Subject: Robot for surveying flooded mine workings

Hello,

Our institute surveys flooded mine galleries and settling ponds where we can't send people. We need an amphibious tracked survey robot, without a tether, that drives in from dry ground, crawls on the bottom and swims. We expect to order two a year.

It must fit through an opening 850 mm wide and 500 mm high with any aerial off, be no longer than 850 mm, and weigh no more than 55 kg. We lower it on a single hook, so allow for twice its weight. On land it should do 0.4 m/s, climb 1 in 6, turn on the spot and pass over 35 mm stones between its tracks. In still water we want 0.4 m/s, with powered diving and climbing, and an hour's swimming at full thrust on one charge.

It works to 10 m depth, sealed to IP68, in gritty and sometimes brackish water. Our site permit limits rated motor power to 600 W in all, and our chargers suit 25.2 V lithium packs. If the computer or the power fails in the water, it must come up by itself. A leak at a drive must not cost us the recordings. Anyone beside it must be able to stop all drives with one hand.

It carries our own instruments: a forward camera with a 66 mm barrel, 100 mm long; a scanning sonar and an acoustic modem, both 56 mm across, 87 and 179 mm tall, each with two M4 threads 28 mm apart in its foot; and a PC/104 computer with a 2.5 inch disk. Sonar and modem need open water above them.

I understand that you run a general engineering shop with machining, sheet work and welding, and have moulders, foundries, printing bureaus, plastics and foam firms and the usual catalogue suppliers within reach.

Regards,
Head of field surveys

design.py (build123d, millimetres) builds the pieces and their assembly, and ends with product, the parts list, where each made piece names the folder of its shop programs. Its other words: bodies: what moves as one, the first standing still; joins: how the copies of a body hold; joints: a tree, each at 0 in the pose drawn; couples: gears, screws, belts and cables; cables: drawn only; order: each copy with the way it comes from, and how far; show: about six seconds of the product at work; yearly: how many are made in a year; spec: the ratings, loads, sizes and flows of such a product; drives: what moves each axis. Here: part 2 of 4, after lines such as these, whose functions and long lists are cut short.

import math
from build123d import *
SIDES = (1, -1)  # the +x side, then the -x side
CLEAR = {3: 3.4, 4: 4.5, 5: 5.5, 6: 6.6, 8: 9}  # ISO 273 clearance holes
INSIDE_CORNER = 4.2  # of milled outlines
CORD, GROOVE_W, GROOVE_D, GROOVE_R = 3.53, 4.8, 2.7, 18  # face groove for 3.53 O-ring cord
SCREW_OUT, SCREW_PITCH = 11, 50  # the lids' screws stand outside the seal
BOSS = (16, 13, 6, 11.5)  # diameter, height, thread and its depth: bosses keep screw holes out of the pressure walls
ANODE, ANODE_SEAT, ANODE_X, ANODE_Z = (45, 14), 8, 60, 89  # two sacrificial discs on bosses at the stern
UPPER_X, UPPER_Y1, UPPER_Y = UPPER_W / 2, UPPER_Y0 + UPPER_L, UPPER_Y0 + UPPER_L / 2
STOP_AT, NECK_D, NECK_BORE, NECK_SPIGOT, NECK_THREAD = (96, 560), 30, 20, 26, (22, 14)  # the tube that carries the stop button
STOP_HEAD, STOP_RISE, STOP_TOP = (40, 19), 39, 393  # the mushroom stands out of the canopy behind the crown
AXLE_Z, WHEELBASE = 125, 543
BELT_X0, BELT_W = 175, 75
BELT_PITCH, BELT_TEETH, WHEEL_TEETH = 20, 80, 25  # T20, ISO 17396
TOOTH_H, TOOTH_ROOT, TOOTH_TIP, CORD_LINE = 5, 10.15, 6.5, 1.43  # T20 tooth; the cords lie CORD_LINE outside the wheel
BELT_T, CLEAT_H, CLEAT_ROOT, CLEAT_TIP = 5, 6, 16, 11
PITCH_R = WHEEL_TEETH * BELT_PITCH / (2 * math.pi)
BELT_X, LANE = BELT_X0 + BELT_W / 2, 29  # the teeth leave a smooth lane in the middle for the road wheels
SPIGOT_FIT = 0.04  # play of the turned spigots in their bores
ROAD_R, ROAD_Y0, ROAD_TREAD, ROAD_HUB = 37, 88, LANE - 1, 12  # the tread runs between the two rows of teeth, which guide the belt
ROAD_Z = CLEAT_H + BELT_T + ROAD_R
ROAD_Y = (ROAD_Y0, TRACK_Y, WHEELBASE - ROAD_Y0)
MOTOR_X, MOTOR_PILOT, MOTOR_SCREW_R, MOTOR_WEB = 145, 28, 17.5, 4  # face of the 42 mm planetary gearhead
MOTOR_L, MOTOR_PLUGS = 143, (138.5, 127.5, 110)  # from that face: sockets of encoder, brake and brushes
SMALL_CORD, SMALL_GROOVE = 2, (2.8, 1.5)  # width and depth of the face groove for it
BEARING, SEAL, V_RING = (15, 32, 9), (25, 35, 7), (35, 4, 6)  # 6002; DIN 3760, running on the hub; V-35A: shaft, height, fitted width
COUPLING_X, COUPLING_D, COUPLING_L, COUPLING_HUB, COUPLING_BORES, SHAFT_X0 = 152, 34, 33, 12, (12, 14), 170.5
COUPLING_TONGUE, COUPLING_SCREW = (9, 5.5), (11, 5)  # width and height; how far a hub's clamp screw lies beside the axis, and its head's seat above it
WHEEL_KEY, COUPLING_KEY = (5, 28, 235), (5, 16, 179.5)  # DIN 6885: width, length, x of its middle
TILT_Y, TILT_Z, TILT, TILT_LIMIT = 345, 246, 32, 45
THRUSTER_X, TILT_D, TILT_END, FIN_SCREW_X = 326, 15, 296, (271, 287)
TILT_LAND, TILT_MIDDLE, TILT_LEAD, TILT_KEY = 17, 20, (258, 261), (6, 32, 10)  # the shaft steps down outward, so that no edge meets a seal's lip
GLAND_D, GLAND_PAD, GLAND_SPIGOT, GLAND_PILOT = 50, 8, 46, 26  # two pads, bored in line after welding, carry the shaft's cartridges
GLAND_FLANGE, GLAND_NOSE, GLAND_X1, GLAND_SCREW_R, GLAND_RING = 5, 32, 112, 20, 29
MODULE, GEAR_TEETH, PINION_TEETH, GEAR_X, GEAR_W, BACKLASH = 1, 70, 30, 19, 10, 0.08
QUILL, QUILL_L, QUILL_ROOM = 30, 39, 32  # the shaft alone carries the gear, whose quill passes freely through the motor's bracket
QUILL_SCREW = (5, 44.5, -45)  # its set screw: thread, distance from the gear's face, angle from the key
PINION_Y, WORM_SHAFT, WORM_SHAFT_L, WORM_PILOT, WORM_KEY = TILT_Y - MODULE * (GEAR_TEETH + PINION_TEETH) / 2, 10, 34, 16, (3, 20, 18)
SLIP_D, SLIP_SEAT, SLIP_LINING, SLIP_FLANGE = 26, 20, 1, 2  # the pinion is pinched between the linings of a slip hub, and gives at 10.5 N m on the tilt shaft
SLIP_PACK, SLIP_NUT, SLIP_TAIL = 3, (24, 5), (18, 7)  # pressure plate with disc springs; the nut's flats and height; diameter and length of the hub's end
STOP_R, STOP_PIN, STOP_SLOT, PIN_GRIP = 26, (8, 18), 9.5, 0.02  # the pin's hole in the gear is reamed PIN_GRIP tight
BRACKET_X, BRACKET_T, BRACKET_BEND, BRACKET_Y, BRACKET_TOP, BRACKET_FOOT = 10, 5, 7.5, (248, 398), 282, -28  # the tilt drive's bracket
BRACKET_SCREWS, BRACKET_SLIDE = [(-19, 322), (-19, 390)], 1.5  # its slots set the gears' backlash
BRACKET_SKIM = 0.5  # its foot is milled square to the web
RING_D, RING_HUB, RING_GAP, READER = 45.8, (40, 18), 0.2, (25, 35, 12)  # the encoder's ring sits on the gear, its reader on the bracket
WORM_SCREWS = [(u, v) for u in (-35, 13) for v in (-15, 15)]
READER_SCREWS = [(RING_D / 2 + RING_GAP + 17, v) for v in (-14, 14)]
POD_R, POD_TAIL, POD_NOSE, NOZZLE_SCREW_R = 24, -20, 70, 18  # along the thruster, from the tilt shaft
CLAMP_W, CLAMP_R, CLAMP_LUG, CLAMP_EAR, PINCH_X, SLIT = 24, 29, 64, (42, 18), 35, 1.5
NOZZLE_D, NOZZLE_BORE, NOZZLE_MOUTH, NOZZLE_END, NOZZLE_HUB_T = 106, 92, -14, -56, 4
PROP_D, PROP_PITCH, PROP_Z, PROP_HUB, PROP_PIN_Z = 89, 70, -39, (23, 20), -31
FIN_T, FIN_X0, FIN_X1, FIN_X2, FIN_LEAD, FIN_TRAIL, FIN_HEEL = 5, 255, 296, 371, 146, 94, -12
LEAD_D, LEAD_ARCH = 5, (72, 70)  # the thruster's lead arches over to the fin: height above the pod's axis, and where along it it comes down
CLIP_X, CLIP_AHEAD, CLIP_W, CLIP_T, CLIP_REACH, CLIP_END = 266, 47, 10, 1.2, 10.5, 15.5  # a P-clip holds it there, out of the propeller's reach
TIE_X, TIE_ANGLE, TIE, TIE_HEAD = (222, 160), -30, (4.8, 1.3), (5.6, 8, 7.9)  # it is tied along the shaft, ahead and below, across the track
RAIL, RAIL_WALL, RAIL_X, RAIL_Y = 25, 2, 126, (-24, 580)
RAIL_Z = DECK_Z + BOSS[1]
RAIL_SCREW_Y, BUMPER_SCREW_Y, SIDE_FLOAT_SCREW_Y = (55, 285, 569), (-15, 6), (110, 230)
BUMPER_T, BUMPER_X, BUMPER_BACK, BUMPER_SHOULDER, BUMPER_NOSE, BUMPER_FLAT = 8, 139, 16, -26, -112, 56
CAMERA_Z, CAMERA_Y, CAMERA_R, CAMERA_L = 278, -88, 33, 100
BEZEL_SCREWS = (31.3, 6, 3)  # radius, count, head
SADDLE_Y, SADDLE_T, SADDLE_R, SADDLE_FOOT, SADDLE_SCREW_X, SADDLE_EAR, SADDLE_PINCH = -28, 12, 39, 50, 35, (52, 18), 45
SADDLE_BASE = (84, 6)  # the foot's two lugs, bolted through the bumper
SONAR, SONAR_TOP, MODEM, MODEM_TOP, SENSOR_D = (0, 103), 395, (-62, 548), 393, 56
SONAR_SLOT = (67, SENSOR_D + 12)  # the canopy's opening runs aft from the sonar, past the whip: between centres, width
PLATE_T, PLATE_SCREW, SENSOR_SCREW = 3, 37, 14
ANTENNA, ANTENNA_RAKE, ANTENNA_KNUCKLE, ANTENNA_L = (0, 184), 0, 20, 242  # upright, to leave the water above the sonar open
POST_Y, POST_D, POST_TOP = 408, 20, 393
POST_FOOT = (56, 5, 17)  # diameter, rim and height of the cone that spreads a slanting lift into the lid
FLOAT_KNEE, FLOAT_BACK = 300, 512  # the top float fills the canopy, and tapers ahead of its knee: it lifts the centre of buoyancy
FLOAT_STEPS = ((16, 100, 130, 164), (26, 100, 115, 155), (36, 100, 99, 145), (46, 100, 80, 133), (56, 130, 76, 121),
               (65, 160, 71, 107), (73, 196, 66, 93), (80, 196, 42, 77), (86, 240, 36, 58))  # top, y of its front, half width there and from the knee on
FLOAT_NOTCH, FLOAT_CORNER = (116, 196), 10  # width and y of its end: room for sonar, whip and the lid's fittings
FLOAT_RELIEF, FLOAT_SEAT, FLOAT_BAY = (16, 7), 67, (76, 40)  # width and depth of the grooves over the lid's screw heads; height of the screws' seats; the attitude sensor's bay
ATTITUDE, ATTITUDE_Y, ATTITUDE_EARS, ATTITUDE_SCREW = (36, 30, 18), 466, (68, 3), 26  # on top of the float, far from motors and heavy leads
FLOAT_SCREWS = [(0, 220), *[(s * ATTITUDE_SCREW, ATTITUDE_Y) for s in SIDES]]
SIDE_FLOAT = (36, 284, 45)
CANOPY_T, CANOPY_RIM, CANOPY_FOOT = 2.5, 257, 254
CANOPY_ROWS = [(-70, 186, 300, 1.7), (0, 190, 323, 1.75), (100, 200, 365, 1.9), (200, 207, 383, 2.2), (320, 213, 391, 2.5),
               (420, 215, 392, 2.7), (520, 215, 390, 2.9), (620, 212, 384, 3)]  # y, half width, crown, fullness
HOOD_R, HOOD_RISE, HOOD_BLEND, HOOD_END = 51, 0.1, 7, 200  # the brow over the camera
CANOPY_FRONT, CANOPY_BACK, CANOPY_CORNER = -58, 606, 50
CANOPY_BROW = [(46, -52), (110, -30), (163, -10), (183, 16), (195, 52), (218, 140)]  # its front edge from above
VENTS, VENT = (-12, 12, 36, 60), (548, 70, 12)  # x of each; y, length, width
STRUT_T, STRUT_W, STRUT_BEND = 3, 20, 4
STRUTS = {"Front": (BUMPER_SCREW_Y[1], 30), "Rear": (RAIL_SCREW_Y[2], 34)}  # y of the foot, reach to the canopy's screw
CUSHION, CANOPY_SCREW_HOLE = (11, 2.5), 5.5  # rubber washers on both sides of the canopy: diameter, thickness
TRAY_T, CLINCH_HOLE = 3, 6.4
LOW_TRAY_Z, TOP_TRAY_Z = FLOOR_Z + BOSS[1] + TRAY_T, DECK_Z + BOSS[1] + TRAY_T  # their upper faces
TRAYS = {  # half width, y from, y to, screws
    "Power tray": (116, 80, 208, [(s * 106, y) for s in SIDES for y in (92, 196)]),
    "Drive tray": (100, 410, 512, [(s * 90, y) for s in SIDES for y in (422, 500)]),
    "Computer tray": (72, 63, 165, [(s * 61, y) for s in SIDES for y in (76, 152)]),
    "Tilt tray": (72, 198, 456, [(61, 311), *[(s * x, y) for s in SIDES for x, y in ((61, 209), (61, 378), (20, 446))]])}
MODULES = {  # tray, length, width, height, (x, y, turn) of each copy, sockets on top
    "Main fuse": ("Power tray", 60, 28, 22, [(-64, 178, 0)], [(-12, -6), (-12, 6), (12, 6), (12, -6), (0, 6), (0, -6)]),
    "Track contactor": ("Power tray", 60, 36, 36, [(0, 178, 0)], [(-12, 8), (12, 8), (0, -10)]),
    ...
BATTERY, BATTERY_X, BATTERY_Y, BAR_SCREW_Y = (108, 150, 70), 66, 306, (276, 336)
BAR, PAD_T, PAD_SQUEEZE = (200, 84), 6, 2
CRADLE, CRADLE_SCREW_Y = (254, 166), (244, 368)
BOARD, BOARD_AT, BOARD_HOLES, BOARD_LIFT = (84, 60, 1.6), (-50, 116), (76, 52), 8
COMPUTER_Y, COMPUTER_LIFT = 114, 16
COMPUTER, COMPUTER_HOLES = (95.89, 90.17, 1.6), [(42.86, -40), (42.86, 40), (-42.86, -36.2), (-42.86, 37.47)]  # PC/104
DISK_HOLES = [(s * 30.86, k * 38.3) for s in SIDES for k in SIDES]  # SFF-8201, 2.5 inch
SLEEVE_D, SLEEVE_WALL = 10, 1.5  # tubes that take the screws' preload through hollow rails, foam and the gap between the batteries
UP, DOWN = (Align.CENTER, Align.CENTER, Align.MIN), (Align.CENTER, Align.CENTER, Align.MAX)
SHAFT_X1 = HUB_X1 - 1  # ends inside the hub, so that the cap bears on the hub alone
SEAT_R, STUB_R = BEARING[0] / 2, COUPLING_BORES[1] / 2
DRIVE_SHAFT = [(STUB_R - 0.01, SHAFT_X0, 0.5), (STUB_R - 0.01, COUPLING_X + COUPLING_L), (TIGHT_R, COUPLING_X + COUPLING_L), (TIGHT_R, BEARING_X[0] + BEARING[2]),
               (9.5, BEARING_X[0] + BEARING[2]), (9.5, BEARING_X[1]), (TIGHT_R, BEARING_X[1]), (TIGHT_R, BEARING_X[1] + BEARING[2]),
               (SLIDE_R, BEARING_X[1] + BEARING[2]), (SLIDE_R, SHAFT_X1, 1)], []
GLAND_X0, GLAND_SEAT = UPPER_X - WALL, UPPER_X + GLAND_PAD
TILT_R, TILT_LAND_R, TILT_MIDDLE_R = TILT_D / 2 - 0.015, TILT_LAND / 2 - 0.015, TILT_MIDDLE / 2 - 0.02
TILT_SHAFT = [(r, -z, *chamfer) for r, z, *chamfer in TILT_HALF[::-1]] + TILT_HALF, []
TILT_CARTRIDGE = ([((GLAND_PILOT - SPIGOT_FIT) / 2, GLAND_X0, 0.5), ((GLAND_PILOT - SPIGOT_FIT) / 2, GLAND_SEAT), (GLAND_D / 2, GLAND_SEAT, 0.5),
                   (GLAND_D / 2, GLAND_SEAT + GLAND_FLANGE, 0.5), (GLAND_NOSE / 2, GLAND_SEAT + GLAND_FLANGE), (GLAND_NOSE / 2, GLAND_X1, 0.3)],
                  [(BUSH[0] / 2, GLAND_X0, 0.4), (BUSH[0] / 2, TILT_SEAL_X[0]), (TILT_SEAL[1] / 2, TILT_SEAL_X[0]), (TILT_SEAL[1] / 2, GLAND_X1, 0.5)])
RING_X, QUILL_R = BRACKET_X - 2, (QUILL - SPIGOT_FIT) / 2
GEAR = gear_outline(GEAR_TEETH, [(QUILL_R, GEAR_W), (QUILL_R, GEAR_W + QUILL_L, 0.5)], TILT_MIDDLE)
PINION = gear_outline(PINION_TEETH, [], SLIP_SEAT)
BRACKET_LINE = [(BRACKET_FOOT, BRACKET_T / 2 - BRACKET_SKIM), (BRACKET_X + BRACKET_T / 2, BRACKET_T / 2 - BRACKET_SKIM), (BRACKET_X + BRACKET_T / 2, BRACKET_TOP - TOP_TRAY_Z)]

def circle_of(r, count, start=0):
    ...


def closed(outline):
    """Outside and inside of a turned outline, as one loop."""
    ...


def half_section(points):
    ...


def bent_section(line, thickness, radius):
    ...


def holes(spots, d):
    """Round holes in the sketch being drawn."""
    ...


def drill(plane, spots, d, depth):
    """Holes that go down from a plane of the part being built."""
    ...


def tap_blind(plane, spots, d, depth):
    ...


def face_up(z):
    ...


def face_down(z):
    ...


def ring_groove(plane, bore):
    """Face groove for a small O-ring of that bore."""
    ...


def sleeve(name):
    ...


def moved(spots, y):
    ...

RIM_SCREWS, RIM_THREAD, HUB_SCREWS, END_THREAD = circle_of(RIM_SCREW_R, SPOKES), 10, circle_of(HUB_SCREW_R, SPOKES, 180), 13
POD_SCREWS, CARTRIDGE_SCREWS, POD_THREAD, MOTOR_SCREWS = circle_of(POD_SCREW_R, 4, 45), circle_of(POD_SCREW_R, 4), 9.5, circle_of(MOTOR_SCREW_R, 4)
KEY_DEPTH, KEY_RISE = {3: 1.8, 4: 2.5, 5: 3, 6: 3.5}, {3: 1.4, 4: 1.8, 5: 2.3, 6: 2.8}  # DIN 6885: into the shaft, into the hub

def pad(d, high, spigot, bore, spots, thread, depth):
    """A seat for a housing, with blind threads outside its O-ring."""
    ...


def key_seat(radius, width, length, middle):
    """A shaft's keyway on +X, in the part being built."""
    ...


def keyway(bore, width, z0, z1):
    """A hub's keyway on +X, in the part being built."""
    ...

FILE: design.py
def make_drive_shaft():
    with BuildPart() as shaft:
        revolve(half_section(closed(DRIVE_SHAFT)), Axis.Z)
        tap_blind(face_up(SHAFT_X1), [(0, 0)], 6, END_THREAD)
        key_seat(SEAT_R, *WHEEL_KEY)
        key_seat(STUB_R, *COUPLING_KEY)
    return shaft.part


# ======== Tilt and thrusters
GLAND_SCREWS, GLAND_THREAD = circle_of(GLAND_SCREW_R, 4, 45), 8.2
TILT_PAD_SIZES = GLAND_D, GLAND_PAD, GLAND_SPIGOT, GLAND_PILOT, GLAND_SCREWS, 4, GLAND_THREAD


def make_tilt_pad():
    return pad(*TILT_PAD_SIZES)


def make_tilt_cartridge():
    with BuildPart() as cartridge:
        revolve(half_section(closed(TILT_CARTRIDGE)), Axis.Z)
        ring_groove(face_down(GLAND_SEAT), GLAND_RING)
        drill(face_down(GLAND_SEAT), GLAND_SCREWS, CLEAR[4], GLAND_FLANGE)
    return cartridge.part


def make_tilt_shaft():
    with BuildPart() as shaft:
        revolve(half_section(closed(TILT_SHAFT)), Axis.Z)
        drill(Plane.YZ.offset(TILT_D), [(0, s * x) for s in SIDES for x in FIN_SCREW_X], 5, 2 * TILT_D)
        key_seat(TILT_MIDDLE / 2, *TILT_KEY)
    return shaft.part


def tooth_ring(teeth):
    """Involute teeth of 20 degrees, one centred on +X."""
    pitch = MODULE * teeth / 2
    base, root, tip = pitch * math.cos(math.radians(20)), pitch - 1.25 * MODULE, pitch + MODULE

    def point(r, k, side):
        involute = lambda radius: math.tan(a := math.acos(min(base / radius, 1))) - a
        a = 2 * math.pi * k / teeth + side * ((math.pi * MODULE / 2 - BACKLASH) / (2 * pitch) + involute(pitch) - involute(r))
        return r * math.cos(a), r * math.sin(a)

    with BuildSketch() as ring:
        with BuildLine():
            for k in range(teeth):
                ThreePointArc(point(root, k, -1), point(pitch, k, -1), point(tip, k, -1))
                RadiusArc(point(tip, k, -1), point(tip, k, 1), -tip)
                ThreePointArc(point(tip, k, 1), point(pitch, k, 1), point(root, k, 1))
                RadiusArc(point(root, k, 1), point(root, k + 1, -1), -root)
        make_face()
    return ring.sketch


def gear_body(outline, teeth):
    with BuildPart() as gear:
        extrude(tooth_ring(teeth), GEAR_W, dir=(0, 0, 1))
        if hub := outline[0][2:]:
            revolve(half_section([(0, GEAR_W), *hub, (0, hub[-1][1])]), Axis.Z)
        (bore, _, mouth), (_, top, tail) = outline[1]
        revolve(half_section([(0, 0), (bore + mouth, 0), (bore, mouth), (bore, top - tail), (bore + tail, top), (0, top)]), Axis.Z, mode=Mode.SUBTRACT)
    return gear.part


QUILL_SCREW_AT = Plane(Rot(0, 0, QUILL_SCREW[2]) * Pos(QUILL_R, 0, QUILL_SCREW[1]) * Rot(0, 90, 0))


def make_tilt_gear():
    with BuildPart() as gear:
        add(gear_body(GEAR, GEAR_TEETH))
        keyway(TILT_MIDDLE, TILT_KEY[0], 0, GEAR_W + QUILL_L)
        drill(face_up(GEAR_W), [(STOP_R, 0)], STOP_PIN[0] - PIN_GRIP, GEAR_W)
        drill(QUILL_SCREW_AT, [(0, 0)], QUILL_SCREW[0], QUILL_R)
    return gear.part


def make_tilt_pinion():
    return gear_body(PINION, PINION_TEETH)


def bracket_blank():
    """The tilt bracket as it is bent, with Y from the tilt shaft."""
    web, z = Plane.YZ.offset(BRACKET_X + BRACKET_T), TILT_Z - TOP_TRAY_Z
    with BuildPart() as bracket:
        extrude(bent_section(BRACKET_LINE, BRACKET_T, BRACKET_BEND).moved(Pos(0, BRACKET_Y[0] - TILT_Y)), BRACKET_Y[1] - BRACKET_Y[0], dir=(0, 1, 0))
        with BuildSketch(face_up(-BRACKET_SKIM)):
            with Locations(*moved(BRACKET_SCREWS, TILT_Y)):
                SlotCenterToCenter(2 * BRACKET_SLIDE, CLEAR[5], rotation=90)
        extrude(amount=BRACKET_T, mode=Mode.SUBTRACT)
        drill(web, [(0, z)], QUILL_ROOM, BRACKET_T)
        drill(web, [(PINION_Y - TILT_Y, z)], WORM_PILOT, BRACKET_T)
        drill(web, [(PINION_Y - TILT_Y + u, z + v) for u, v in WORM_SCREWS], CLEAR[4], BRACKET_T)
        drill(web, [(u, z + v) for u, v in READER_SCREWS], 3, BRACKET_T)
        with BuildSketch(web):  # the stop pin's slot ends a degree beyond the range
            with BuildLine(mode=Mode.PRIVATE):
                arc = CenterArc((0, z), STOP_R, 90.5 - TILT_LIMIT, 2 * TILT_LIMIT - 1)
            SlotArc(arc, STOP_SLOT)
        extrude(amount=-BRACKET_T, mode=Mode.SUBTRACT)
    return bracket.part


def make_tilt_bracket():
    with BuildPart() as bracket:
        add(bracket_blank())
        split(bisect_by=Plane.XY)
    return bracket.part


def clamp_outline(radius, ear, foot):
    """A ring with its ear on +X; foot lists the corner and the size of each bar that it stands on."""
    with BuildSketch() as side:
        Circle(radius)
        Rectangle(*ear, align=(Align.MIN, Align.CENTER))
        for corner, size in foot:
            with Locations(corner):
                Rectangle(*size, align=(Align.MIN, Align.MIN))
        roots = [(k * foot[0][0][0], corner[1] + size[1]) for corner, size in foot[1:] for k in SIDES]
        fillet([v for v in side.vertices() if abs(math.hypot(v.X, v.Y) - radius) < 0.01 or any(math.dist((v.X, v.Y), p) < 0.01 for p in roots)], INSIDE_CORNER)
    return side.sketch


def clamp_ring(bore, radius, thickness, ear, pinch, foot):
    outline = clamp_outline(radius, ear, foot)
    with BuildPart() as clamp:
        with BuildSketch():
            add(outline)
            holes([(0, 0)], bore)
            Rectangle(ear[0], SLIT, align=(Align.MIN, Align.CENTER), mode=Mode.SUBTRACT)
        extrude(amount=thickness / 2, both=True)
        top = Plane((pinch, ear[1] / 2, 0), (1, 0, 0), (0, 1, 0))
        drill(top, [(0, 0)], CLEAR[4], ear[1] / 2)
        drill(top, [(0, 0)], 4, ear[1])
    return clamp.part


SOCKET_DEPTH = TILT_END - (THRUSTER_X - CLAMP_LUG) + 0.5
CLAMP_STAND = [((-CLAMP_LUG, -CLAMP_W / 2), (CLAMP_LUG, CLAMP_W))]


def make_thruster_clamp():
    with BuildPart() as clamp:
        add(clamp_ring(2 * POD_R, CLAMP_R, CLAMP_W, CLAMP_EAR, PINCH_X, CLAMP_STAND))
        for d, depth in ((TILT_D, SOCKET_DEPTH), (TILT_D - 0.3, SOCKET_DEPTH + 1)):
            drill(Plane((-CLAMP_LUG, 0, 0), (0, 1, 0), (-1, 0, 0)), [(0, 0)], d, depth)
        drill(Plane((0, CLAMP_W / 2, 0), (1, 0, 0), (0, 1, 0)), [(x - THRUSTER_X, 0) for x in FIN_SCREW_X], CLEAR[5], CLAMP_W)
    return clamp.part


SADDLE_STAND = [((-width / 2, RAIL_Z - CAMERA_Z), (width, high)) for width, high in ((SADDLE_FOOT, CAMERA_Z - RAIL_Z), SADDLE_BASE)]


def make_camera_clamp():
    with BuildPart() as clamp:
        add(clamp_ring(2 * CAMERA_R, SADDLE_R, SADDLE_T, SADDLE_EAR, SADDLE_PINCH, SADDLE_STAND))
        drill(Plane.XZ.offset(CAMERA_Z - RAIL_Z), [(s * SADDLE_SCREW_X, 0) for s in SIDES], CLEAR[5], SADDLE_BASE[1])
    return clamp.part


CLIP_SCREW = (CLIP_X + CLIP_REACH, CLIP_AHEAD)


def make_fin():
    with BuildPart() as fin:
        with BuildSketch() as plate:
            Polygon((FIN_X0, FIN_HEEL), (FIN_X1, FIN_HEEL), (FIN_X1, FIN_TRAIL), (FIN_X2, FIN_TRAIL), (FIN_X2, FIN_LEAD),
                    (FIN_X0 + 8, FIN_LEAD), (FIN_X0, FIN_LEAD - 14), align=None)
            fillet(plate.vertices(), 3)
            holes([(x, 0) for x in FIN_SCREW_X], CLEAR[5])
            holes([CLIP_SCREW], 4)
        extrude(amount=FIN_T)
    return fin.part


NOZZLE_SCREWS = circle_of(NOZZLE_SCREW_R, 4, 45)


def make_nozzle():
    outer, bore, tail = NOZZLE_D / 2, NOZZLE_BORE / 2, POD_TAIL - NOZZLE_HUB_T
    with BuildPart() as nozzle:
        with BuildSketch(Plane.XZ):  # the duct's foil: a round lip, a straight throat, a fine tail
            with BuildLine():
                ThreePointArc((outer, NOZZLE_MOUTH - 2.5), (outer - 2.2, NOZZLE_MOUTH), (outer - 4.6, NOZZLE_MOUTH - 1.6))
                RadiusArc((outer - 4.6, NOZZLE_MOUTH - 1.6), (bore, PROP_Z + 10), -42)
                Polyline((bore, PROP_Z + 10), (bore, PROP_Z - 10), (bore + 1, NOZZLE_END), (bore + 3, NOZZLE_END), (outer, NOZZLE_MOUTH - 2.5))
            make_face()
        revolve(axis=Axis.Z)
        with Locations((0, 0, POD_TAIL)):
            Cylinder(POD_R + 4, NOZZLE_HUB_T, align=DOWN)
        with Locations((0, 0, tail)):
            Cylinder(POD_R + 4, 10, align=UP)  # a cup that centres it on the pod
            with PolarLocations(POD_R + 2, 3, 270):
                Box(outer - POD_R - 5, 5, 9, align=(Align.MIN, Align.CENTER, Align.MIN))
        drill(face_up(POD_TAIL + 10), [(0, 0)], 2 * POD_R + 0.5, 10)
        drill(face_up(POD_TAIL), [(0, 0)], 14, NOZZLE_HUB_T)
        drill(face_up(POD_TAIL), NOZZLE_SCREWS, CLEAR[3], NOZZLE_HUB_T)
    return nozzle.part


BLADE = [(8, 15, 3.4), (20, 25, 3), (31, 30, 2.4), (40, 26, 1.8), (PROP_D / 2 - 1, 16, 1.5)]  # radius, chord, thickness


def make_left_propeller():
    with BuildPart() as blade:
        for r, chord, thick in BLADE:
            with BuildSketch(Plane((r, 0, PROP_Z), (0, 1, 0), (1, 0, 0))):
                Ellipse(chord / 2, thick / 2, rotation=-math.degrees(math.atan(PROP_PITCH / (2 * math.pi * r))))
        loft()
    with BuildPart() as screw:
        with Locations((0, 0, PROP_Z)):
            Cylinder(PROP_HUB[0] / 2, PROP_HUB[1], rotation=(0, 0, 60))
        with PolarLocations(0, 3):
            add(blade.part)
        drill(face_up(0), [(0, 0)], 8.3, -2 * PROP_Z)
        with Locations((0, 0, PROP_PIN_Z - 1.1)):
            Box(2.3, 17, 10, align=UP, mode=Mode.SUBTRACT)  # takes the drive pin
    return screw.part


def make_right_propeller():
    with BuildPart() as screw:
        add(mirror(make_left_propeller(), Plane.XZ, mode=Mode.PRIVATE))
    return screw.part


# ======== Superstructure
def canopy_row(y):
    """Half width, crown and fullness at y, on a smooth curve through the rows."""
    rows = CANOPY_ROWS
    k = min(max(sum(row[0] <= y for row in rows) - 1, 0), len(rows) - 2)
    h, out = rows[k + 1][0] - rows[k][0], []
    t = (y - rows[k][0]) / h
    for i in (1, 2, 3):
        p, q = [(rows[min(j + 1, len(rows) - 1)][i] - rows[max(j - 1, 0)][i]) / (rows[min(j + 1, len(rows) - 1)][0] - rows[max(j - 1, 0)][0]) for j in (k, k + 1)]
        out.append((1 + 2 * t) * (1 - t) ** 2 * rows[k][i] + t * (1 - t) ** 2 * h * p + t * t * (3 - 2 * t) * rows[k + 1][i] + t * t * (t - 1) * h * q)
    return out


def canopy_z(x, y):
    """Height of the canopy's outside."""
    half, crown, full = canopy_row(y)
    dome = crown - (crown - CANOPY_FOOT) * (math.hypot(x, 12) / half) ** full
    hood = CAMERA_Z + HOOD_R + HOOD_RISE * (min(y, HOOD_END) - CANOPY_FRONT) - 1.25 * HOOD_R * (x / HOOD_R) ** 2 / 2
    return max(dome, hood) + max(2 * HOOD_BLEND - abs(dome - hood), 0) ** 2 / (8 * HOOD_BLEND)


def canopy_normal(x, y):
    return Vector(canopy_z(x - 0.5, y) - canopy_z(x + 0.5, y), canopy_z(x, y - 0.5) - canopy_z(x, y + 0.5), 1).normalized()


CANOPY_STATIONS = [*range(-70, 130, 20), *range(130, 621, 35)]
CANOPY_SHARES = [0, 0.06, 0.12, 0.17, 0.22, 0.27, 0.33, 0.42, 0.54, 0.66, 0.78, 0.9, 1.02]  # of the half width


def canopy_dome(below, floor):
    """All that lies between the height floor and a surface that far under the canopy's outside."""
    shares, sections = [-u for u in CANOPY_SHARES[:0:-1]] + CANOPY_SHARES, []
    for y in CANOPY_STATIONS:
        points = [Vector(x, y, canopy_z(x, y) - below / canopy_normal(x, y).Z) for x in [u * canopy_row(y)[0] for u in shares]]
        corners = [points[-1], Vector(points[-1].X + 20, y, floor), Vector(points[0].X - 20, y, floor), points[0]]
        sections.append(Wire([Edge.make_spline(points, parameters=shares), *[Edge.make_line(a, b) for a, b in zip(corners, corners[1:])]]))
    return Solid.make_loft(sections)


def canopy_cuts():
    """The canopy's front edge and its two rear corners from above, each running clockwise."""
    half, corner = CANOPY_BROW[-1][0], CANOPY_CORNER
    with BuildLine():
        brow = Spline(*CANOPY_BROW[::-1], (0, CANOPY_FRONT), *[(-x, y) for x, y in CANOPY_BROW])
        left = RadiusArc((-half, CANOPY_BACK - corner), (corner - half, CANOPY_BACK), corner)
        right = RadiusArc((half - corner, CANOPY_BACK), (half, CANOPY_BACK - corner), corner)
    return brow, left, right


def canopy_plan():
    cuts = canopy_cuts()
    with BuildSketch() as plan:
        with BuildLine():
            for cut, following in zip(cuts, cuts[1:] + cuts[:1]):
                add(cut)
                Line(cut @ 1, following @ 0)
        make_face()
    return plan.sketch


def strut_seat(which):
    """Where that strut meets the canopy's outside on the +x side, and the normal there."""
    y0, reach = STRUTS[which]
    x, y = RAIL_X + reach, y0
    for _ in range(5):
        n = canopy_normal(x, y)
        x, y = RAIL_X + reach * n.X / math.hypot(n.X, n.Y), y0 + reach * n.Y / math.hypot(n.X, n.Y)
    return Vector(x, y, canopy_z(x, y)), canopy_normal(x, y)


def canopy_seats():
    return [Plane((s * p.X, p.Y, p.Z), z_dir=(s * n.X, n.Y, n.Z)) for p, n in map(strut_seat, STRUTS) for s in SIDES]


CANOPY_HOLES = [(*MODEM, SENSOR_D + 8), (0, POST_Y, POST_D + 6), (*STOP_AT, STOP_HEAD[0] + 6)]
SLOT_AT = (SONAR[0], SONAR[1] + SONAR_SLOT[0] / 2)


def make_canopy():
    with BuildPart() as canopy:
        with BuildSketch(face_up(CANOPY_RIM)):
            add(canopy_plan())
            for x, y, d in CANOPY_HOLES:
                holes([(x, y)], d)
            with Locations(SLOT_AT):
                SlotCenterToCenter(*SONAR_SLOT, rotation=90, mode=Mode.SUBTRACT)
            with Locations(*[(x, VENT[0]) for x in VENTS]):
                SlotOverall(*VENT[1:], rotation=90, mode=Mode.SUBTRACT)
        extrude(amount=POST_TOP, dir=(0, 0, 1))
        add(canopy_dome(0, 0), mode=Mode.INTERSECT)
        add(canopy_dome(CANOPY_T, 0), mode=Mode.SUBTRACT)
        for seat in canopy_seats():
            drill(seat.offset(5), [(0, 0)], CANOPY_SCREW_HOLE, 15)
    return canopy.part


def strut_tab(which):
    """The plane on which the rubber washer sits, in the strut's coordinates; its X runs down the tab."""
    point, n = strut_seat(which)
    normal = Vector(math.hypot(n.X, n.Y), 0, n.Z)
    return Plane(Vector(STRUTS[which][1], 0, point.Z - RAIL_Z - RAIL) - normal * (CANOPY_T + CUSHION[1]), (normal.Z, 0, -normal.X), normal)


def strut_line(which):
    tab = strut_tab(which).offset(-STRUT_T / 2)
    return [(-9, STRUT_T / 2), (12, STRUT_T / 2), *[(p.X, p.Z) for p in (tab.from_local_coords((u, 0, 0)) for u in (-18, 9))]]


def strut(which):
    with BuildPart() as strip:
        extrude(bent_section(strut_line(which), STRUT_T, STRUT_BEND), STRUT_W / 2, both=True)
        drill(face_up(STRUT_T), [(0, 0)], CLEAR[6], STRUT_T)
        drill(strut_tab(which), [(0, 0)], CLEAR[4], STRUT_T)
    return strip.part


def make_front_strut():
    return strut("Front")


def make_rear_strut():
    return strut("Rear")


RAIL_SLEEVE_Y = RAIL_SCREW_Y + BUMPER_SCREW_Y
RAIL_HOLES = [(y, CLEAR[6]) for y in RAIL_SLEEVE_Y] + [(y, CLEAR[5]) for y in SIDE_FLOAT_SCREW_Y]


def make_rail():
    with BuildPart() as rail:
        with BuildSketch(Plane.XZ.offset(-RAIL_Y[0])):
            Rectangle(RAIL, RAIL)
            Rectangle(RAIL - 2 * RAIL_WALL, RAIL - 2 * RAIL_WALL, mode=Mode.SUBTRACT)
        extrude(amount=RAIL_Y[0] - RAIL_Y[1])
        for y, d in RAIL_HOLES:
            drill(face_up(RAIL / 2), [(0, y)], d, RAIL)
        drill(face_up(RAIL / 2), [(0, y) for y in RAIL_SLEEVE_Y], SLEEVE_D + 0.2, RAIL_WALL)
    return rail.part


def make_rail_sleeve():
    return sleeve("Rail sleeve")


BUMPER_TAPS = [(s * RAIL_X, y) for s in SIDES for y in BUMPER_SCREW_Y]


def make_bumper():
    with BuildPart() as bumper:
        with BuildSketch() as plate:
            half = [(BUMPER_FLAT, BUMPER_NOSE), (BUMPER_X, BUMPER_SHOULDER), (BUMPER_X, BUMPER_BACK)]
            Polygon(*half, *[(-x, y) for x, y in half[::-1]], align=None)
            fillet(plate.vertices().group_by(Axis.Y)[0], 60)
            fillet([v for v in plate.vertices() if abs(v.X) > BUMPER_X - 1], 3)
            holes(BUMPER_TAPS, 6)
            holes([(s * SADDLE_SCREW_X, SADDLE_Y) for s in SIDES], CLEAR[5])
        extrude(amount=BUMPER_T)
    return bumper.part


SENSOR_SCREWS, PLATE_SCREWS = [(0, k * SENSOR_SCREW) for k in SIDES], [(k * PLATE_SCREW, 0) for k in SIDES]


def make_sensor_plate():
    with BuildPart() as plate:
        with BuildSketch():
            RectangleRounded(2 * PLATE_SCREW + 18, 50, 12)
            holes(PLATE_SCREWS, CLEAR[6])
            holes(SENSOR_SCREWS, CLEAR[4])
        extrude(amount=PLATE_T)
    return plate.part


FLOAT_H, FLOAT_POST, FLOAT_WELL = FLOAT_STEPS[-1][0], POST_D + 12, BOSS[0] + 12
FLOAT_SOCKETS = [((0, POST_Y), POST_FOOT[0] + 12, POST_FOOT[2] + 1), *[(p, FLOAT_WELL, BOSS[1] + 2) for p in FLOAT_SCREWS]]  # place, diameter, depth
RELIEF_X, RELIEF_Y = UPPER_X + SCREW_OUT, UPPER_Y1 + SCREW_OUT - FLOAT_RELIEF[0] / 2  # middle of the two grooves; edge of the rebate across the back
BAY_Y = ATTITUDE_Y - FLOAT_BAY[1] / 2


def float_step(front, narrow, half):
    with BuildSketch() as step:
        side = [(narrow, front), (half, FLOAT_KNEE), (half, FLOAT_BACK)]
        Polygon(*side, *[(-x, y) for x, y in side[::-1]], align=None)
    return step.sketch


def make_top_float():
    with BuildPart() as block:
        for top, *outline in FLOAT_STEPS:
            extrude(float_step(*outline), top, dir=(0, 0, 1))
        with BuildSketch():
            with Locations((0, FLOAT_NOTCH[1])):
                RectangleRounded(*FLOAT_NOTCH, FLOAT_CORNER, align=(Align.CENTER, Align.MAX))
            with Locations((0, POST_Y)):
                Circle(FLOAT_POST / 2)
            with Locations(*FLOAT_SCREWS):
                Circle((SLEEVE_D + 0.5) / 2)
        extrude(amount=FLOAT_H, mode=Mode.SUBTRACT)
        with BuildSketch(face_up(FLOAT_SEAT)):
            with Locations(FLOAT_SCREWS[0]):
                Circle(FLOAT_WELL / 2)
            with Locations((0, BAY_Y)):
                RectangleRounded(FLOAT_BAY[0], FLOAT_BACK, FLOAT_CORNER, align=(Align.CENTER, Align.MIN))
        extrude(amount=FLOAT_H, mode=Mode.SUBTRACT)
        with BuildSketch():
            with Locations(*[(s * RELIEF_X, 0) for s in SIDES]):
                Rectangle(FLOAT_RELIEF[0], FLOAT_BACK, align=(Align.CENTER, Align.MIN))
            with Locations((0, RELIEF_Y)):
                Rectangle(FLOAT_BACK, FLOAT_BACK, align=(Align.CENTER, Align.MIN))
        extrude(amount=FLOAT_RELIEF[1], mode=Mode.SUBTRACT)
        for spot, d, depth in FLOAT_SOCKETS:
            drill(face_up(depth), [spot], d, depth)
    return block.part


def make_float_sleeve():
    return sleeve("Float sleeve")


SIDE_FLOAT_Y, SIDE_FLOAT_OUT = sum(SIDE_FLOAT_SCREW_Y) / 2, -2  # a key passes outside it to the deck's screws
SIDE_FLOAT_HOLES = [(y, 6) for y in SIDE_FLOAT_SCREW_Y] + [(y, 14) for y in RAIL_SCREW_Y[:2]]  # the large ones clear the rail's screws


def make_side_float():
    with BuildPart() as block:
        with Locations((SIDE_FLOAT_OUT, 0)):
            Box(*SIDE_FLOAT, align=UP)
        for y, d in SIDE_FLOAT_HOLES:
            drill(face_up(SIDE_FLOAT[2]), [(0, y - SIDE_FLOAT_Y)], d, SIDE_FLOAT[2])
    return block.part


# ======== Trays and the stop board
def module_screws(tray):
    return [(x + k * (length / 2 - 5) * (not turn), y + k * (length / 2 - 5) * bool(turn))
            for on, length, _, _, copies, _ in MODULES.values() if on == tray for x, y, turn in copies for k in SIDES]


BOARD_SCREWS = [(s * BOARD_HOLES[0] / 2, k * BOARD_HOLES[1] / 2) for s in SIDES for k in SIDES]
TRAY_TAPS = {name: [(*p, 3) for p in module_screws(name)] for name in TRAYS}
TRAY_TAPS["Power tray"] += [(BOARD_AT[0] + u, BOARD_AT[1] + v, 3) for u, v in BOARD_SCREWS]

TRAY_TAPS["Computer tray"] += [(u, COMPUTER_Y + v, 3) for u, v in COMPUTER_HOLES]


def tray_sketch(name):
    half, y0, y1, screws = TRAYS[name]
    with BuildSketch() as plate:
        with Locations((0, y0)):
            RectangleRounded(2 * half, y1 - y0, 6, align=(Align.CENTER, Align.MIN))
        holes(screws, CLEAR[6])
        for x, y, d in TRAY_TAPS[name]:
            holes([(x, y)], d)
    return plate.sketch


def make_power_tray():
    with BuildPart() as tray:
        extrude(tray_sketch("Power tray"), TRAY_T)
    return tray.part


def make_drive_tray():
    with BuildPart() as tray:
        extrude(tray_sketch("Drive tray"), TRAY_T)
    return tray.part


def make_computer_tray():
    with BuildPart() as tray:
        with BuildSketch():
            add(tray_sketch("Computer tray"))
            holes([(u, COMPUTER_Y + v) for u, v in DISK_HOLES], CLEAR[3])
        extrude(amount=TRAY_T)
    return tray.part


def make_tilt_tray():
    with BuildPart() as tray:
        with BuildSketch():
            add(tray_sketch("Tilt tray"))
            holes(BRACKET_SCREWS, CLINCH_HOLE)
            with Locations((GEAR_X + GEAR_W / 2, TILT_Y)):
                RectangleRounded(GEAR_W + 6, 50, 5, mode=Mode.SUBTRACT)  # the tilt gear dips through
        extrude(amount=TRAY_T)
    return tray.part


def make_battery_clamp():
    with BuildPart() as plate:
        with BuildSketch():
            RectangleRounded(*BAR, 8)
            holes([(0, y - BATTERY_Y) for y in BAR_SCREW_Y], CLEAR[6])
        extrude(amount=TRAY_T)
    return plate.part


def make_battery_pad():
    with BuildPart() as pad:
        with BuildSketch():
            RectangleRounded(*BAR, 8)
            holes([(0, y - BATTERY_Y) for y in BAR_SCREW_Y], SLEEVE_D + 1)
            with Locations(*[(s * BAR[0] / 4, 0) for s in SIDES]):
                RectangleRounded(BAR[0] / 2 - 30, BAR[1] - 36, 8, mode=Mode.SUBTRACT)
        extrude(amount=PAD_T)
    return pad.part


def make_battery_sleeve():
    return sleeve("Battery sleeve")


def make_battery_cradle():
    with BuildPart() as cradle:
        with BuildSketch():
            RectangleRounded(*CRADLE, 4)
            holes([(0, y - BATTERY_Y) for y in BAR_SCREW_Y + CRADLE_SCREW_Y], CLEAR[6])
            with Locations(*[(s * BATTERY_X, 0) for s in SIDES]):
                RectangleRounded(BATTERY[0] + 0.6, BATTERY[1] + 0.6, 2, mode=Mode.SUBTRACT)
        extrude(amount=TRAY_T)
    return cradle.part


def make_stop_board():
    with BuildPart() as board:
        with BuildSketch():
            Rectangle(*BOARD[:2])
            holes(BOARD_SCREWS, 3.2)
        extrude(amount=BOARD[2])
    return board.part


# ======== Bought pieces
def stack(*steps, bore=0):
    """Cylinders (diameter, z from, z to) on one axis."""
    with BuildPart() as piece:
        for d, z0, z1 in steps:
            with Locations((0, 0, z0)):
                Cylinder(d / 2, z1 - z0, align=UP)
        if bore:
            Cylinder(bore / 2, 2000, mode=Mode.SUBTRACT)
    return piece.part


def washer(bore, outside, thickness):
    return stack((outside, 0, thickness), bore=bore)


def hexagon(across, z0, z1, mode=Mode.ADD):
    with BuildSketch(face_up(z0)) as section:
        RegularPolygon(across / 2, 6, major_radius=False)
    extrude(section.sketch, z1 - z0, mode=mode)


def make_screw(standard, d, length):
    key = {3: 2.5, 4: 3, 5: 4, 6: 5, 8: 6, 10: 8}[d] if standard == "ISO4762" else {3: 2, 4: 2.5, 5: 3, 6: 4, 8: 5}[d]
    if standard == "ISO4762":
        r, top = {3: 5.5, 4: 7, 5: 8.5, 6: 10, 8: 13, 10: 16}[d] / 2, d
        head = [(d / 2, 0), (r, 0), (r, top, d / 10)]
    elif standard == "ISO7380":
        r, top = {3: 5.7, 4: 7.6, 5: 9.5, 6: 10.5, 8: 14}[d] / 2, 0.55 * d
        head = [(d / 2, 0), (r, 0), (r, 0.15 * top), (0.88 * r, 0.45 * top), (0.68 * r, 0.78 * top), (0.45 * r, top)]
    else:
        top, head = 0, [(d / 2, -0.62 * d), (1.12 * d, 0)]
    with BuildPart() as screw:
        revolve(half_section([(0, -length), (d / 2, -length, d / 10), *head, (0, top)]), Axis.Z)
        hexagon(key, top - 0.4 * d, top, Mode.SUBTRACT)
    return screw.part


def make_hexagon_bolt(d, length):
    with BuildPart() as bolt:
        revolve(half_section([(0, -length), (d / 2, -length, d / 10), (d / 2, 0), (0, 0)]), Axis.Z)
        hexagon(13, 0, 5.3)
    return bolt.part


def make_set_screw(d, length):
    with BuildPart() as screw:
        revolve(half_section([(0, -length), (d / 2, -length, d / 5), (d / 2, 0), (0, 0)]), Axis.Z)
        hexagon(d / 2, -d / 2, 0, Mode.SUBTRACT)
    return screw.part


def make_nut(d, across, high, nylon=0):
    with BuildPart() as nut:
        hexagon(across, 0, high)
        if nylon:
            Cylinder(across / 2 - 0.3, high + nylon, align=UP)
        Cylinder(d / 2, 40, mode=Mode.SUBTRACT)
    return nut.part


def make_o_ring(bore):
    with BuildPart() as ring:
        Torus((bore + SMALL_CORD) / 2, SMALL_CORD / 2)
    return ring.part


def make_cord(width, length):
    with BuildPart() as cord:
        path = cord_path(width, length)
        with BuildSketch(Plane(path @ 0, z_dir=path % 0)):
            Circle(CORD / 2)
        sweep(path=path)
    return cord.part


def cord_path(width, length):
    with BuildSketch() as loop:
        RectangleRounded(width, length, GROOVE_R)
    return loop.wire()


def make_lip_seal(shaft, bore, w):
    r, big = shaft / 2, bore / 2
    with BuildPart() as seal:
        revolve(half_section([(r + 1.5, 0), (big, 0, 0.4), (big, w, 0.4), (big - 1.5, w), (big - 1.5, 2), (r + 2.2, 2), (r + 2.6, 6.4), (r + 1.5, 6.6), (r - 0.3, 5), (r + 1.4, 2)]), Axis.Z)
    return seal.part


def make_v_ring():
    """It is stretched over its seat, and its lip presses on the face z = 0."""
    r, high, w = V_RING[0] / 2 - 0.6, *V_RING[1:]
    with BuildPart() as ring:
        revolve(half_section([(r, 2), (r + high, -0.2), (r + high + 0.4, 0.6), (r + 1.2, 2.8), (r + high, 3), (r + high, w), (r, w)]), Axis.Z)
    return ring.part


def make_circlip(outer, inner, thickness):
    with BuildPart() as clip:
        add(stack((outer, 0, thickness), bore=inner))
        Box(outer, 4, 4, align=(Align.MIN, Align.CENTER, Align.CENTER), mode=Mode.SUBTRACT)
    return clip.part


def make_key(width, length):
    with BuildPart() as key:
        with BuildSketch(Plane.YZ):
            SlotOverall(length, width, rotation=90)
        extrude(amount=width)
    return key.part


RING_SCREW_Z = 14


def make_encoder_ring():
    with BuildPart() as ring:
        add(stack((RING_D, 0, 10), (RING_HUB[0], 10, RING_HUB[1]), bore=QUILL))
        drill(Plane.XZ.offset(RING_D), [(0, RING_SCREW_Z)], 4, RING_D)
    return ring.part


WHEEL_CIRCLES = [(0, AXLE_Z, PITCH_R), (WHEELBASE, AXLE_Z, PITCH_R), *[(y, ROAD_Z, ROAD_R + CORD_LINE) for y in (ROAD_Y[2], ROAD_Y[0])]]


def belt_point(teeth, out):
    """The point (y, z) that lies so many teeth along the belt, aft from the top of the idler, and so far outside its cords."""
    pairs = list(zip(WHEEL_CIRCLES, WHEEL_CIRCLES[1:] + WHEEL_CIRCLES[:1]))
    normals = [math.atan2(b[1] - a[1], b[0] - a[0]) + math.acos((a[2] - b[2]) / math.dist(a[:2], b[:2])) for a, b in pairs]
    runs = [math.sqrt(math.dist(a[:2], b[:2]) ** 2 - (a[2] - b[2]) ** 2) for a, b in pairs]
    wraps = [(normals[k] - normals[(k + 1) % 4]) % (2 * math.pi) * pairs[k][1][2] for k in range(4)]
    s = teeth / BELT_TEETH % 1 * (sum(runs) + sum(wraps))
    for (a, b), n, run, wrap in zip(pairs, normals, runs, wraps):
        if s < run:
            return a[0] + (a[2] + out) * math.cos(n) + s * math.sin(n), a[1] + (a[2] + out) * math.sin(n) - s * math.cos(n)
        if s < run + wrap + 1e-6:
            n -= (s - run) / b[2]
            return b[0] + (b[2] + out) * math.cos(n), b[1] + (b[2] + out) * math.sin(n)
        s -= run + wrap


def belt_land(start, end, land):
    """A plain stretch of the belt's face."""
    p, m, q = [belt_point(u, land) for u in (start, (start + end) / 2, end)]
    if math.dist(m, ((p[0] + q[0]) / 2, (p[1] + q[1]) / 2)) > 0.03:
        return Edge.make_three_point_arc(p, m, q)
    return Edge.make_line(p, q)


def belt_face(root, tip, land, top):
    """All inside a face of the belt, whose teeth or cleats rise from land to top."""
    a, b = root / 2 / BELT_PITCH, tip / 2 / BELT_PITCH
    with BuildSketch() as face:
        with BuildLine():
            for k in range(BELT_TEETH):
                if top == land:
                    add(belt_land(k + 0.5 - a, k + 0.5 + a, land))
                else:
                    Polyline(*[belt_point(k + 0.5 + u, h) for u, h in ((-a, land), (-b, top), (b, top), (a, land))])
                add(belt_land(k + 0.5 + a, k + 1.5 - a, land))
        make_face()
    return face.sketch


def make_belt():
    back, inside, up = BELT_T - CORD_LINE, -CORD_LINE, (0, 0, 1)
    with BuildPart() as belt:
        extrude(belt_face(CLEAT_ROOT, CLEAT_TIP, back, back + CLEAT_H), BELT_W, up)
        extrude(belt_face(TOOTH_ROOT, TOOTH_TIP, inside, inside - TOOTH_H), BELT_W, up, mode=Mode.SUBTRACT)
        extrude(belt_face(TOOTH_ROOT, TOOTH_TIP, inside, inside).moved(Pos(0, 0, (BELT_W - LANE) / 2)), LANE, up, mode=Mode.SUBTRACT)
    return belt.part


def make_servo_motor():
    """From its tail: encoder, brake, motor, gearhead."""
    with BuildPart() as motor:
        add(stack((36, -MOTOR_L, -56), (38, -MOTOR_L, -135), (38, -134, -121), (38, -120, -56), (42, -56, 0), (MOTOR_PILOT - 0.04, 0, 2)))
        drill(face_up(2), [(0, 0)], 12.1, 22)
        drill(face_up(-13.95), [(0, 0)], 22.2, 6.1)
        drill(face_up(0), MOTOR_SCREWS, 4, 10)
        with Locations(*[(20, 0, -z) for z in MOTOR_PLUGS]):
            Box(8, 10, 7)
    return motor.part


def make_servo_shaft():
    with BuildPart() as shaft:
        add(stack((12, -20, 24), (22, -20, -14)))
        with Locations((6 - KEY_DEPTH[4], 0, 13)):
            add(make_key(4, 20))
    return shaft.part


HUB_SCREW_AT = [Rot(0, 0, 90 * k) * Pos(*COUPLING_SCREW[::-1], z) * Rot(0, 90, 0) for k, z in enumerate((COUPLING_HUB / 2, COUPLING_L - COUPLING_HUB / 2))]


def tongue(k, play=0):
    """The tongue of the motor's hub (0) or the wheel's (1), as a place and a size."""
    width, high = COUPLING_TONGUE
    return Location((0, 0, (COUPLING_HUB + high / 2, COUPLING_L - COUPLING_HUB - high / 2)[k]), (0, 0, 90 * k)), (2 * COUPLING_D, width + play / 8, high + play)


def make_coupling_hub(k):
    """A slit hub of the Oldham coupling, drawn shut on its keyed shaft by one screw."""
    z0, (place, size), seat = k * (COUPLING_L - COUPLING_HUB), tongue(k), Plane(HUB_SCREW_AT[k])
    with BuildPart() as hub:
        with Locations(place):
            Box(*size)
        Cylinder(COUPLING_D / 2, COUPLING_L, align=UP, mode=Mode.INTERSECT)
        add(stack((COUPLING_D, z0, z0 + COUPLING_HUB)))
        drill(face_up(COUPLING_L), [(0, 0)], COUPLING_BORES[k], COUPLING_L)
        keyway(COUPLING_BORES[k], 4 + k, 0, COUPLING_L)
        with Locations(Rot(0, 0, 90 * k)):
            Box(SLIT, COUPLING_D, COUPLING_L, align=(Align.CENTER, Align.MIN, Align.MIN), mode=Mode.SUBTRACT)
        drill(seat.offset(COUPLING_D), [(0, 0)], 9, COUPLING_D)
        drill(seat, [(0, 0)], CLEAR[5], COUPLING_SCREW[1])
        drill(seat, [(0, 0)], 5, COUPLING_D)
    return hub.part


def make_coupling_disc():
    with BuildPart() as disc:
        add(stack((COUPLING_D, COUPLING_HUB + 0.2, COUPLING_L - COUPLING_HUB - 0.2), bore=20))
        for place, size in (tongue(0, 0.4), tongue(1, 0.4)):
            with Locations(place):
                Box(*size, mode=Mode.SUBTRACT)
    return disc.part


def make_worm_motor():
    with BuildPart() as motor:
        with Locations((-11, 0, 0)):
            Box(58, 40, 33, align=DOWN)
        fillet(motor.edges().filter_by(Axis.Z), 3)
        Cylinder((WORM_PILOT - SPIGOT_FIT) / 2, 3, align=UP)
        drill(face_up(3), [(0, 0)], WORM_SHAFT + 0.1, 33)
        drill(face_up(0), WORM_SCREWS, 4, 7)
        with Locations(Location((-40, 0, -16.5), (0, -90, 0))):
            Cylinder(15.75, 52, align=UP)
        with Locations((-84, 17, -16.5)):
            Box(10, 8, 9)
    return motor.part


def make_worm_shaft():
    width, length, middle = WORM_KEY
    with BuildPart() as shaft:
        add(stack((WORM_SHAFT - 0.02, -30, WORM_SHAFT_L)))
        with Locations((WORM_SHAFT / 2 - KEY_DEPTH[width], 0, middle)):
            add(make_key(width, length))
    return shaft.part


SLIP_THREAD = (GEAR_W + SLIP_LINING + SLIP_PACK, GEAR_W + SLIP_LINING + SLIP_PACK + SLIP_NUT[1])  # from the pinion's inner face
SLIP_SCREW_AT = Pos(0, -SLIP_TAIL[0] / 2, SLIP_THREAD[1] + SLIP_TAIL[1] / 2) * Rot(90, 0, 0)


def make_slip_hub():
    back, end = -SLIP_LINING - SLIP_FLANGE, SLIP_THREAD[1] + SLIP_TAIL[1]
    with BuildPart() as hub:
        add(stack((SLIP_D, back, -SLIP_LINING), (SLIP_SEAT - SPIGOT_FIT, -SLIP_LINING, SLIP_THREAD[0]), (SLIP_SEAT, *SLIP_THREAD), (SLIP_TAIL[0], SLIP_THREAD[1], end), bore=WORM_SHAFT))
        keyway(WORM_SHAFT, WORM_KEY[0], back, end)
        drill(Plane(SLIP_SCREW_AT), [(0, 0)], 4, SLIP_TAIL[0] / 2)
    return hub.part


def make_slip_nut():
    """The adjusting nut, with the disc springs and the pressure plate that it carries."""
    r, low, high = SLIP_SEAT / 2 + 0.1, GEAR_W + SLIP_LINING, SLIP_THREAD[0]
    middle = (low + high) / 2
    with BuildPart() as nut:
        hexagon(SLIP_NUT[0], *SLIP_THREAD)
        drill(face_up(SLIP_THREAD[1]), [(0, 0)], SLIP_SEAT, SLIP_NUT[1])
        revolve(half_section([(r, low), (SLIP_D / 2, low), (SLIP_D / 2, middle + 0.6), (r + 1, high), (r, high)]), Axis.Z)
    return nut.part


def make_encoder_reader():
    with BuildPart() as reader:
        with Locations((RING_D / 2 + RING_GAP, 0, 0)):
            Box(*READER, align=(Align.MIN, Align.CENTER, Align.MIN))
        drill(face_up(READER[2]), READER_SCREWS, CLEAR[3], READER[2])
    return reader.part


POD_PLUG = (56, 38)  # where the lead leaves the pod: along its axis, above it


def make_thruster_pod():
    with BuildPart() as pod:
        revolve(half_section([(0, POD_TAIL), (POD_R, POD_TAIL, 0.5), (POD_R, 40), (18, 46), (18, POD_NOSE), (0, POD_NOSE)]), Axis.Z)
        fillet(pod.edges().sort_by(Axis.Z)[-1], 8)
        with Locations(Location((0, 0, POD_PLUG[0]), (-90, 0, 0))):
            Cylinder(7, POD_PLUG[1], align=UP)
        drill(face_down(POD_TAIL), [(0, 0)], 8.1, 30)
        drill(face_down(POD_TAIL), NOZZLE_SCREWS, 3, 8)
    return pod.part


PROP_END = PROP_Z - PROP_HUB[1] / 2


def make_thruster_shaft():
    with BuildPart() as shaft:
        add(stack((8, PROP_END + 0.5, 0), (5, PROP_END - 10, PROP_END + 0.5)))
        drill(Plane.XZ.offset(5), [(0, PROP_PIN_Z)], 2, 10)
    return shaft.part


def make_lead_clip():
    """It stands on z = 0; the lead runs along Y, and the screw is on +X."""
    middle = LEAD_D / 2 + CLIP_T
    with BuildPart() as clip:
        with BuildSketch(Plane.XZ):
            Rectangle(CLIP_END, 2 * CLIP_T, align=(Align.MIN, Align.MIN))
            with Locations((0, middle)):
                Circle(middle)
            holes([(0, middle)], LEAD_D)
        extrude(amount=CLIP_W / 2, both=True)
        fillet(clip.edges().filter_by(Axis.Z).group_by(Axis.X)[-1], 0.4 * CLIP_W)
        drill(face_up(2 * CLIP_T), [(CLIP_REACH, 0)], 4.4, 2 * CLIP_T)
    return clip.part


TIED_R = (TILT_LAND + LEAD_D) / 2


def make_cable_tie():
    """It is drawn tight round the tilt shaft, on Z, and the lead, on +X."""
    lean = math.acos((TILT_LAND - LEAD_D) / 2 / TIED_R)
    with BuildPart() as tie:
        with Locations((-TILT_LAND_R, 0, 0)):
            Box(*TIE_HEAD, align=(Align.MAX, Align.CENTER, Align.CENTER))
        for thick, mode in ((TIE[1], Mode.ADD), (0, Mode.SUBTRACT)):
            rounds = [(0, TILT_LAND_R + thick), (TIED_R, LEAD_D / 2 + thick)]
            a, b = [Vector(x + r * math.cos(lean), r * math.sin(lean)) for x, r in rounds]
            with BuildSketch():
                with BuildLine():
                    ThreePointArc(a, (-rounds[0][1], 0), (a.X, -a.Y))
                    Line((a.X, -a.Y), (b.X, -b.Y))
                    ThreePointArc((b.X, -b.Y), (sum(rounds[1]), 0), b)
                    Line(b, a)
                make_face()
            extrude(amount=TIE[0] / 2, both=True, mode=mode)
    return tie.part


CAMERA_PLUG = 30  # the camera's lead leaves its tail sideways, this far from its axis


def make_camera(part):
    """Z points forward from the camera's face."""
    with BuildPart() as piece:
        if part == "barrel":
            add(stack((2 * CAMERA_R, 12 - CAMERA_L, -28), (36, -CAMERA_L, 12 - CAMERA_L)))
            with Locations(Location((0, 0, 6 - CAMERA_L), (0, 90, 0))):
                Cylinder(5, CAMERA_PLUG, align=UP)
        elif part == "bezel":
            revolve(half_section([(0, -28), (40, -28, 1), (40, -21, 1), (36, -21), (35, 0, 1.5), (29, 0), (29, -5), (27, -5), (14, -20), (0, -20)]), Axis.Z)
            drill(face_up(0), circle_of(*BEZEL_SCREWS[:2], 30), BEZEL_SCREWS[2], 1.5)
        elif part == "lens":
            revolve(half_section([(0, -20), (11, -20), (11, 1), (9, 1), (9, 7), (6.5, 7), (5, 4), (0, 5)]), Axis.Z)
        elif part == "lamp":
            with Locations(*[(*p, -10.5) for p in circle_of(17.5, 8)]):
                Sphere(3)
            add(stack((39, -12, -11), bore=22.2))
        else:
            add(stack((58, -5, -1), bore=22))
    return piece.part


def make_sensor(high, cap, band=0):
    """A sonar or modem head: two M4 in its foot, its socket on +Y; a band may clamp its boot."""
    with BuildPart() as head:
        revolve(half_section([(0, 0), (SENSOR_D / 2, 0, 1), (SENSOR_D / 2, high - cap - 1), (SENSOR_D / 2 - 1, high - cap), (SENSOR_D / 2, high - cap + 1),
                              (SENSOR_D / 2, high), (0, high)]), Axis.Z)
        fillet(head.edges().sort_by(Axis.Z)[-1], 4)
        if band:
            with Locations((0, 0, high - cap - 1)):
                Cylinder(SENSOR_D / 2 + 1, band, align=DOWN)
        drill(face_down(0), SENSOR_SCREWS, 4, 8)
        with Locations(Location((0, 0, 28), (-90, 0, 0))):
            Cylinder(6, SENSOR_D / 2 + 8, align=UP)
    return head.part


def make_attitude_sensor():
    """Its lead leaves on +Y."""
    with BuildPart() as sensor:
        Box(*ATTITUDE, align=UP)
        Box(ATTITUDE_EARS[0], ATTITUDE[1], ATTITUDE_EARS[1], align=UP)
        fillet(sensor.edges().filter_by(Axis.Z).filter_by(lambda e: abs(e.center().X) > ATTITUDE_SCREW), 6)
        drill(face_up(ATTITUDE_EARS[1]), [(s * ATTITUDE_SCREW, 0) for s in SIDES], CLEAR[6], ATTITUDE_EARS[1])
        with Locations(Location((0, 0, ATTITUDE[2] / 2), (-90, 0, 0))):
            Cylinder(5, ATTITUDE[1] / 2 + 8, align=UP)
    return sensor.part


def make_anode():
    r, high = ANODE[0] / 2, ANODE[1]
    with BuildPart() as anode:
        revolve(half_section([(CLEAR[6] / 2, 0), (r, 0), (r, high, 4), (6, high), (6, ANODE_SEAT), (CLEAR[6] / 2, ANODE_SEAT)]), Axis.Z)
    return anode.part


WHIP_AT = Location((0, 0, ANTENNA_KNUCKLE), (ANTENNA_RAKE, 0, 0)) * Pos(0, 0, 18)


def make_antenna_base():
    with BuildPart() as base:
        add(stack((12, -12, 0), (11, 0, ANTENNA_KNUCKLE)))
        hexagon(16, 0, 6)
        with Locations((0, 0, ANTENNA_KNUCKLE)):
            Sphere(7)
        with Locations(WHIP_AT):
            Cylinder(5, 18, align=DOWN)
            Cylinder(2.5, 10, align=DOWN, mode=Mode.SUBTRACT)
    return base.part


def make_antenna_whip():
    return stack((5, -8, 0), (8, 0, 42), (5, 42, ANTENNA_L))


def make_fitting(d, across, high, inside, bore=0):
    """What screws into a wall at z = 0: a gland, plug, switch or sensor."""
    with BuildPart() as fitting:
        revolve(half_section([(0, -inside), (d / 2, -inside, 0.5), (d / 2, 0), (0.48 * across, 0), (0.48 * across, high, high / 8), (0, high)]), Axis.Z)
        hexagon(across, 0, 4)
        if bore:
            hexagon(across, 6, 0.7 * high)
            Cylinder(bore / 2, 100, mode=Mode.SUBTRACT)
    return fitting.part
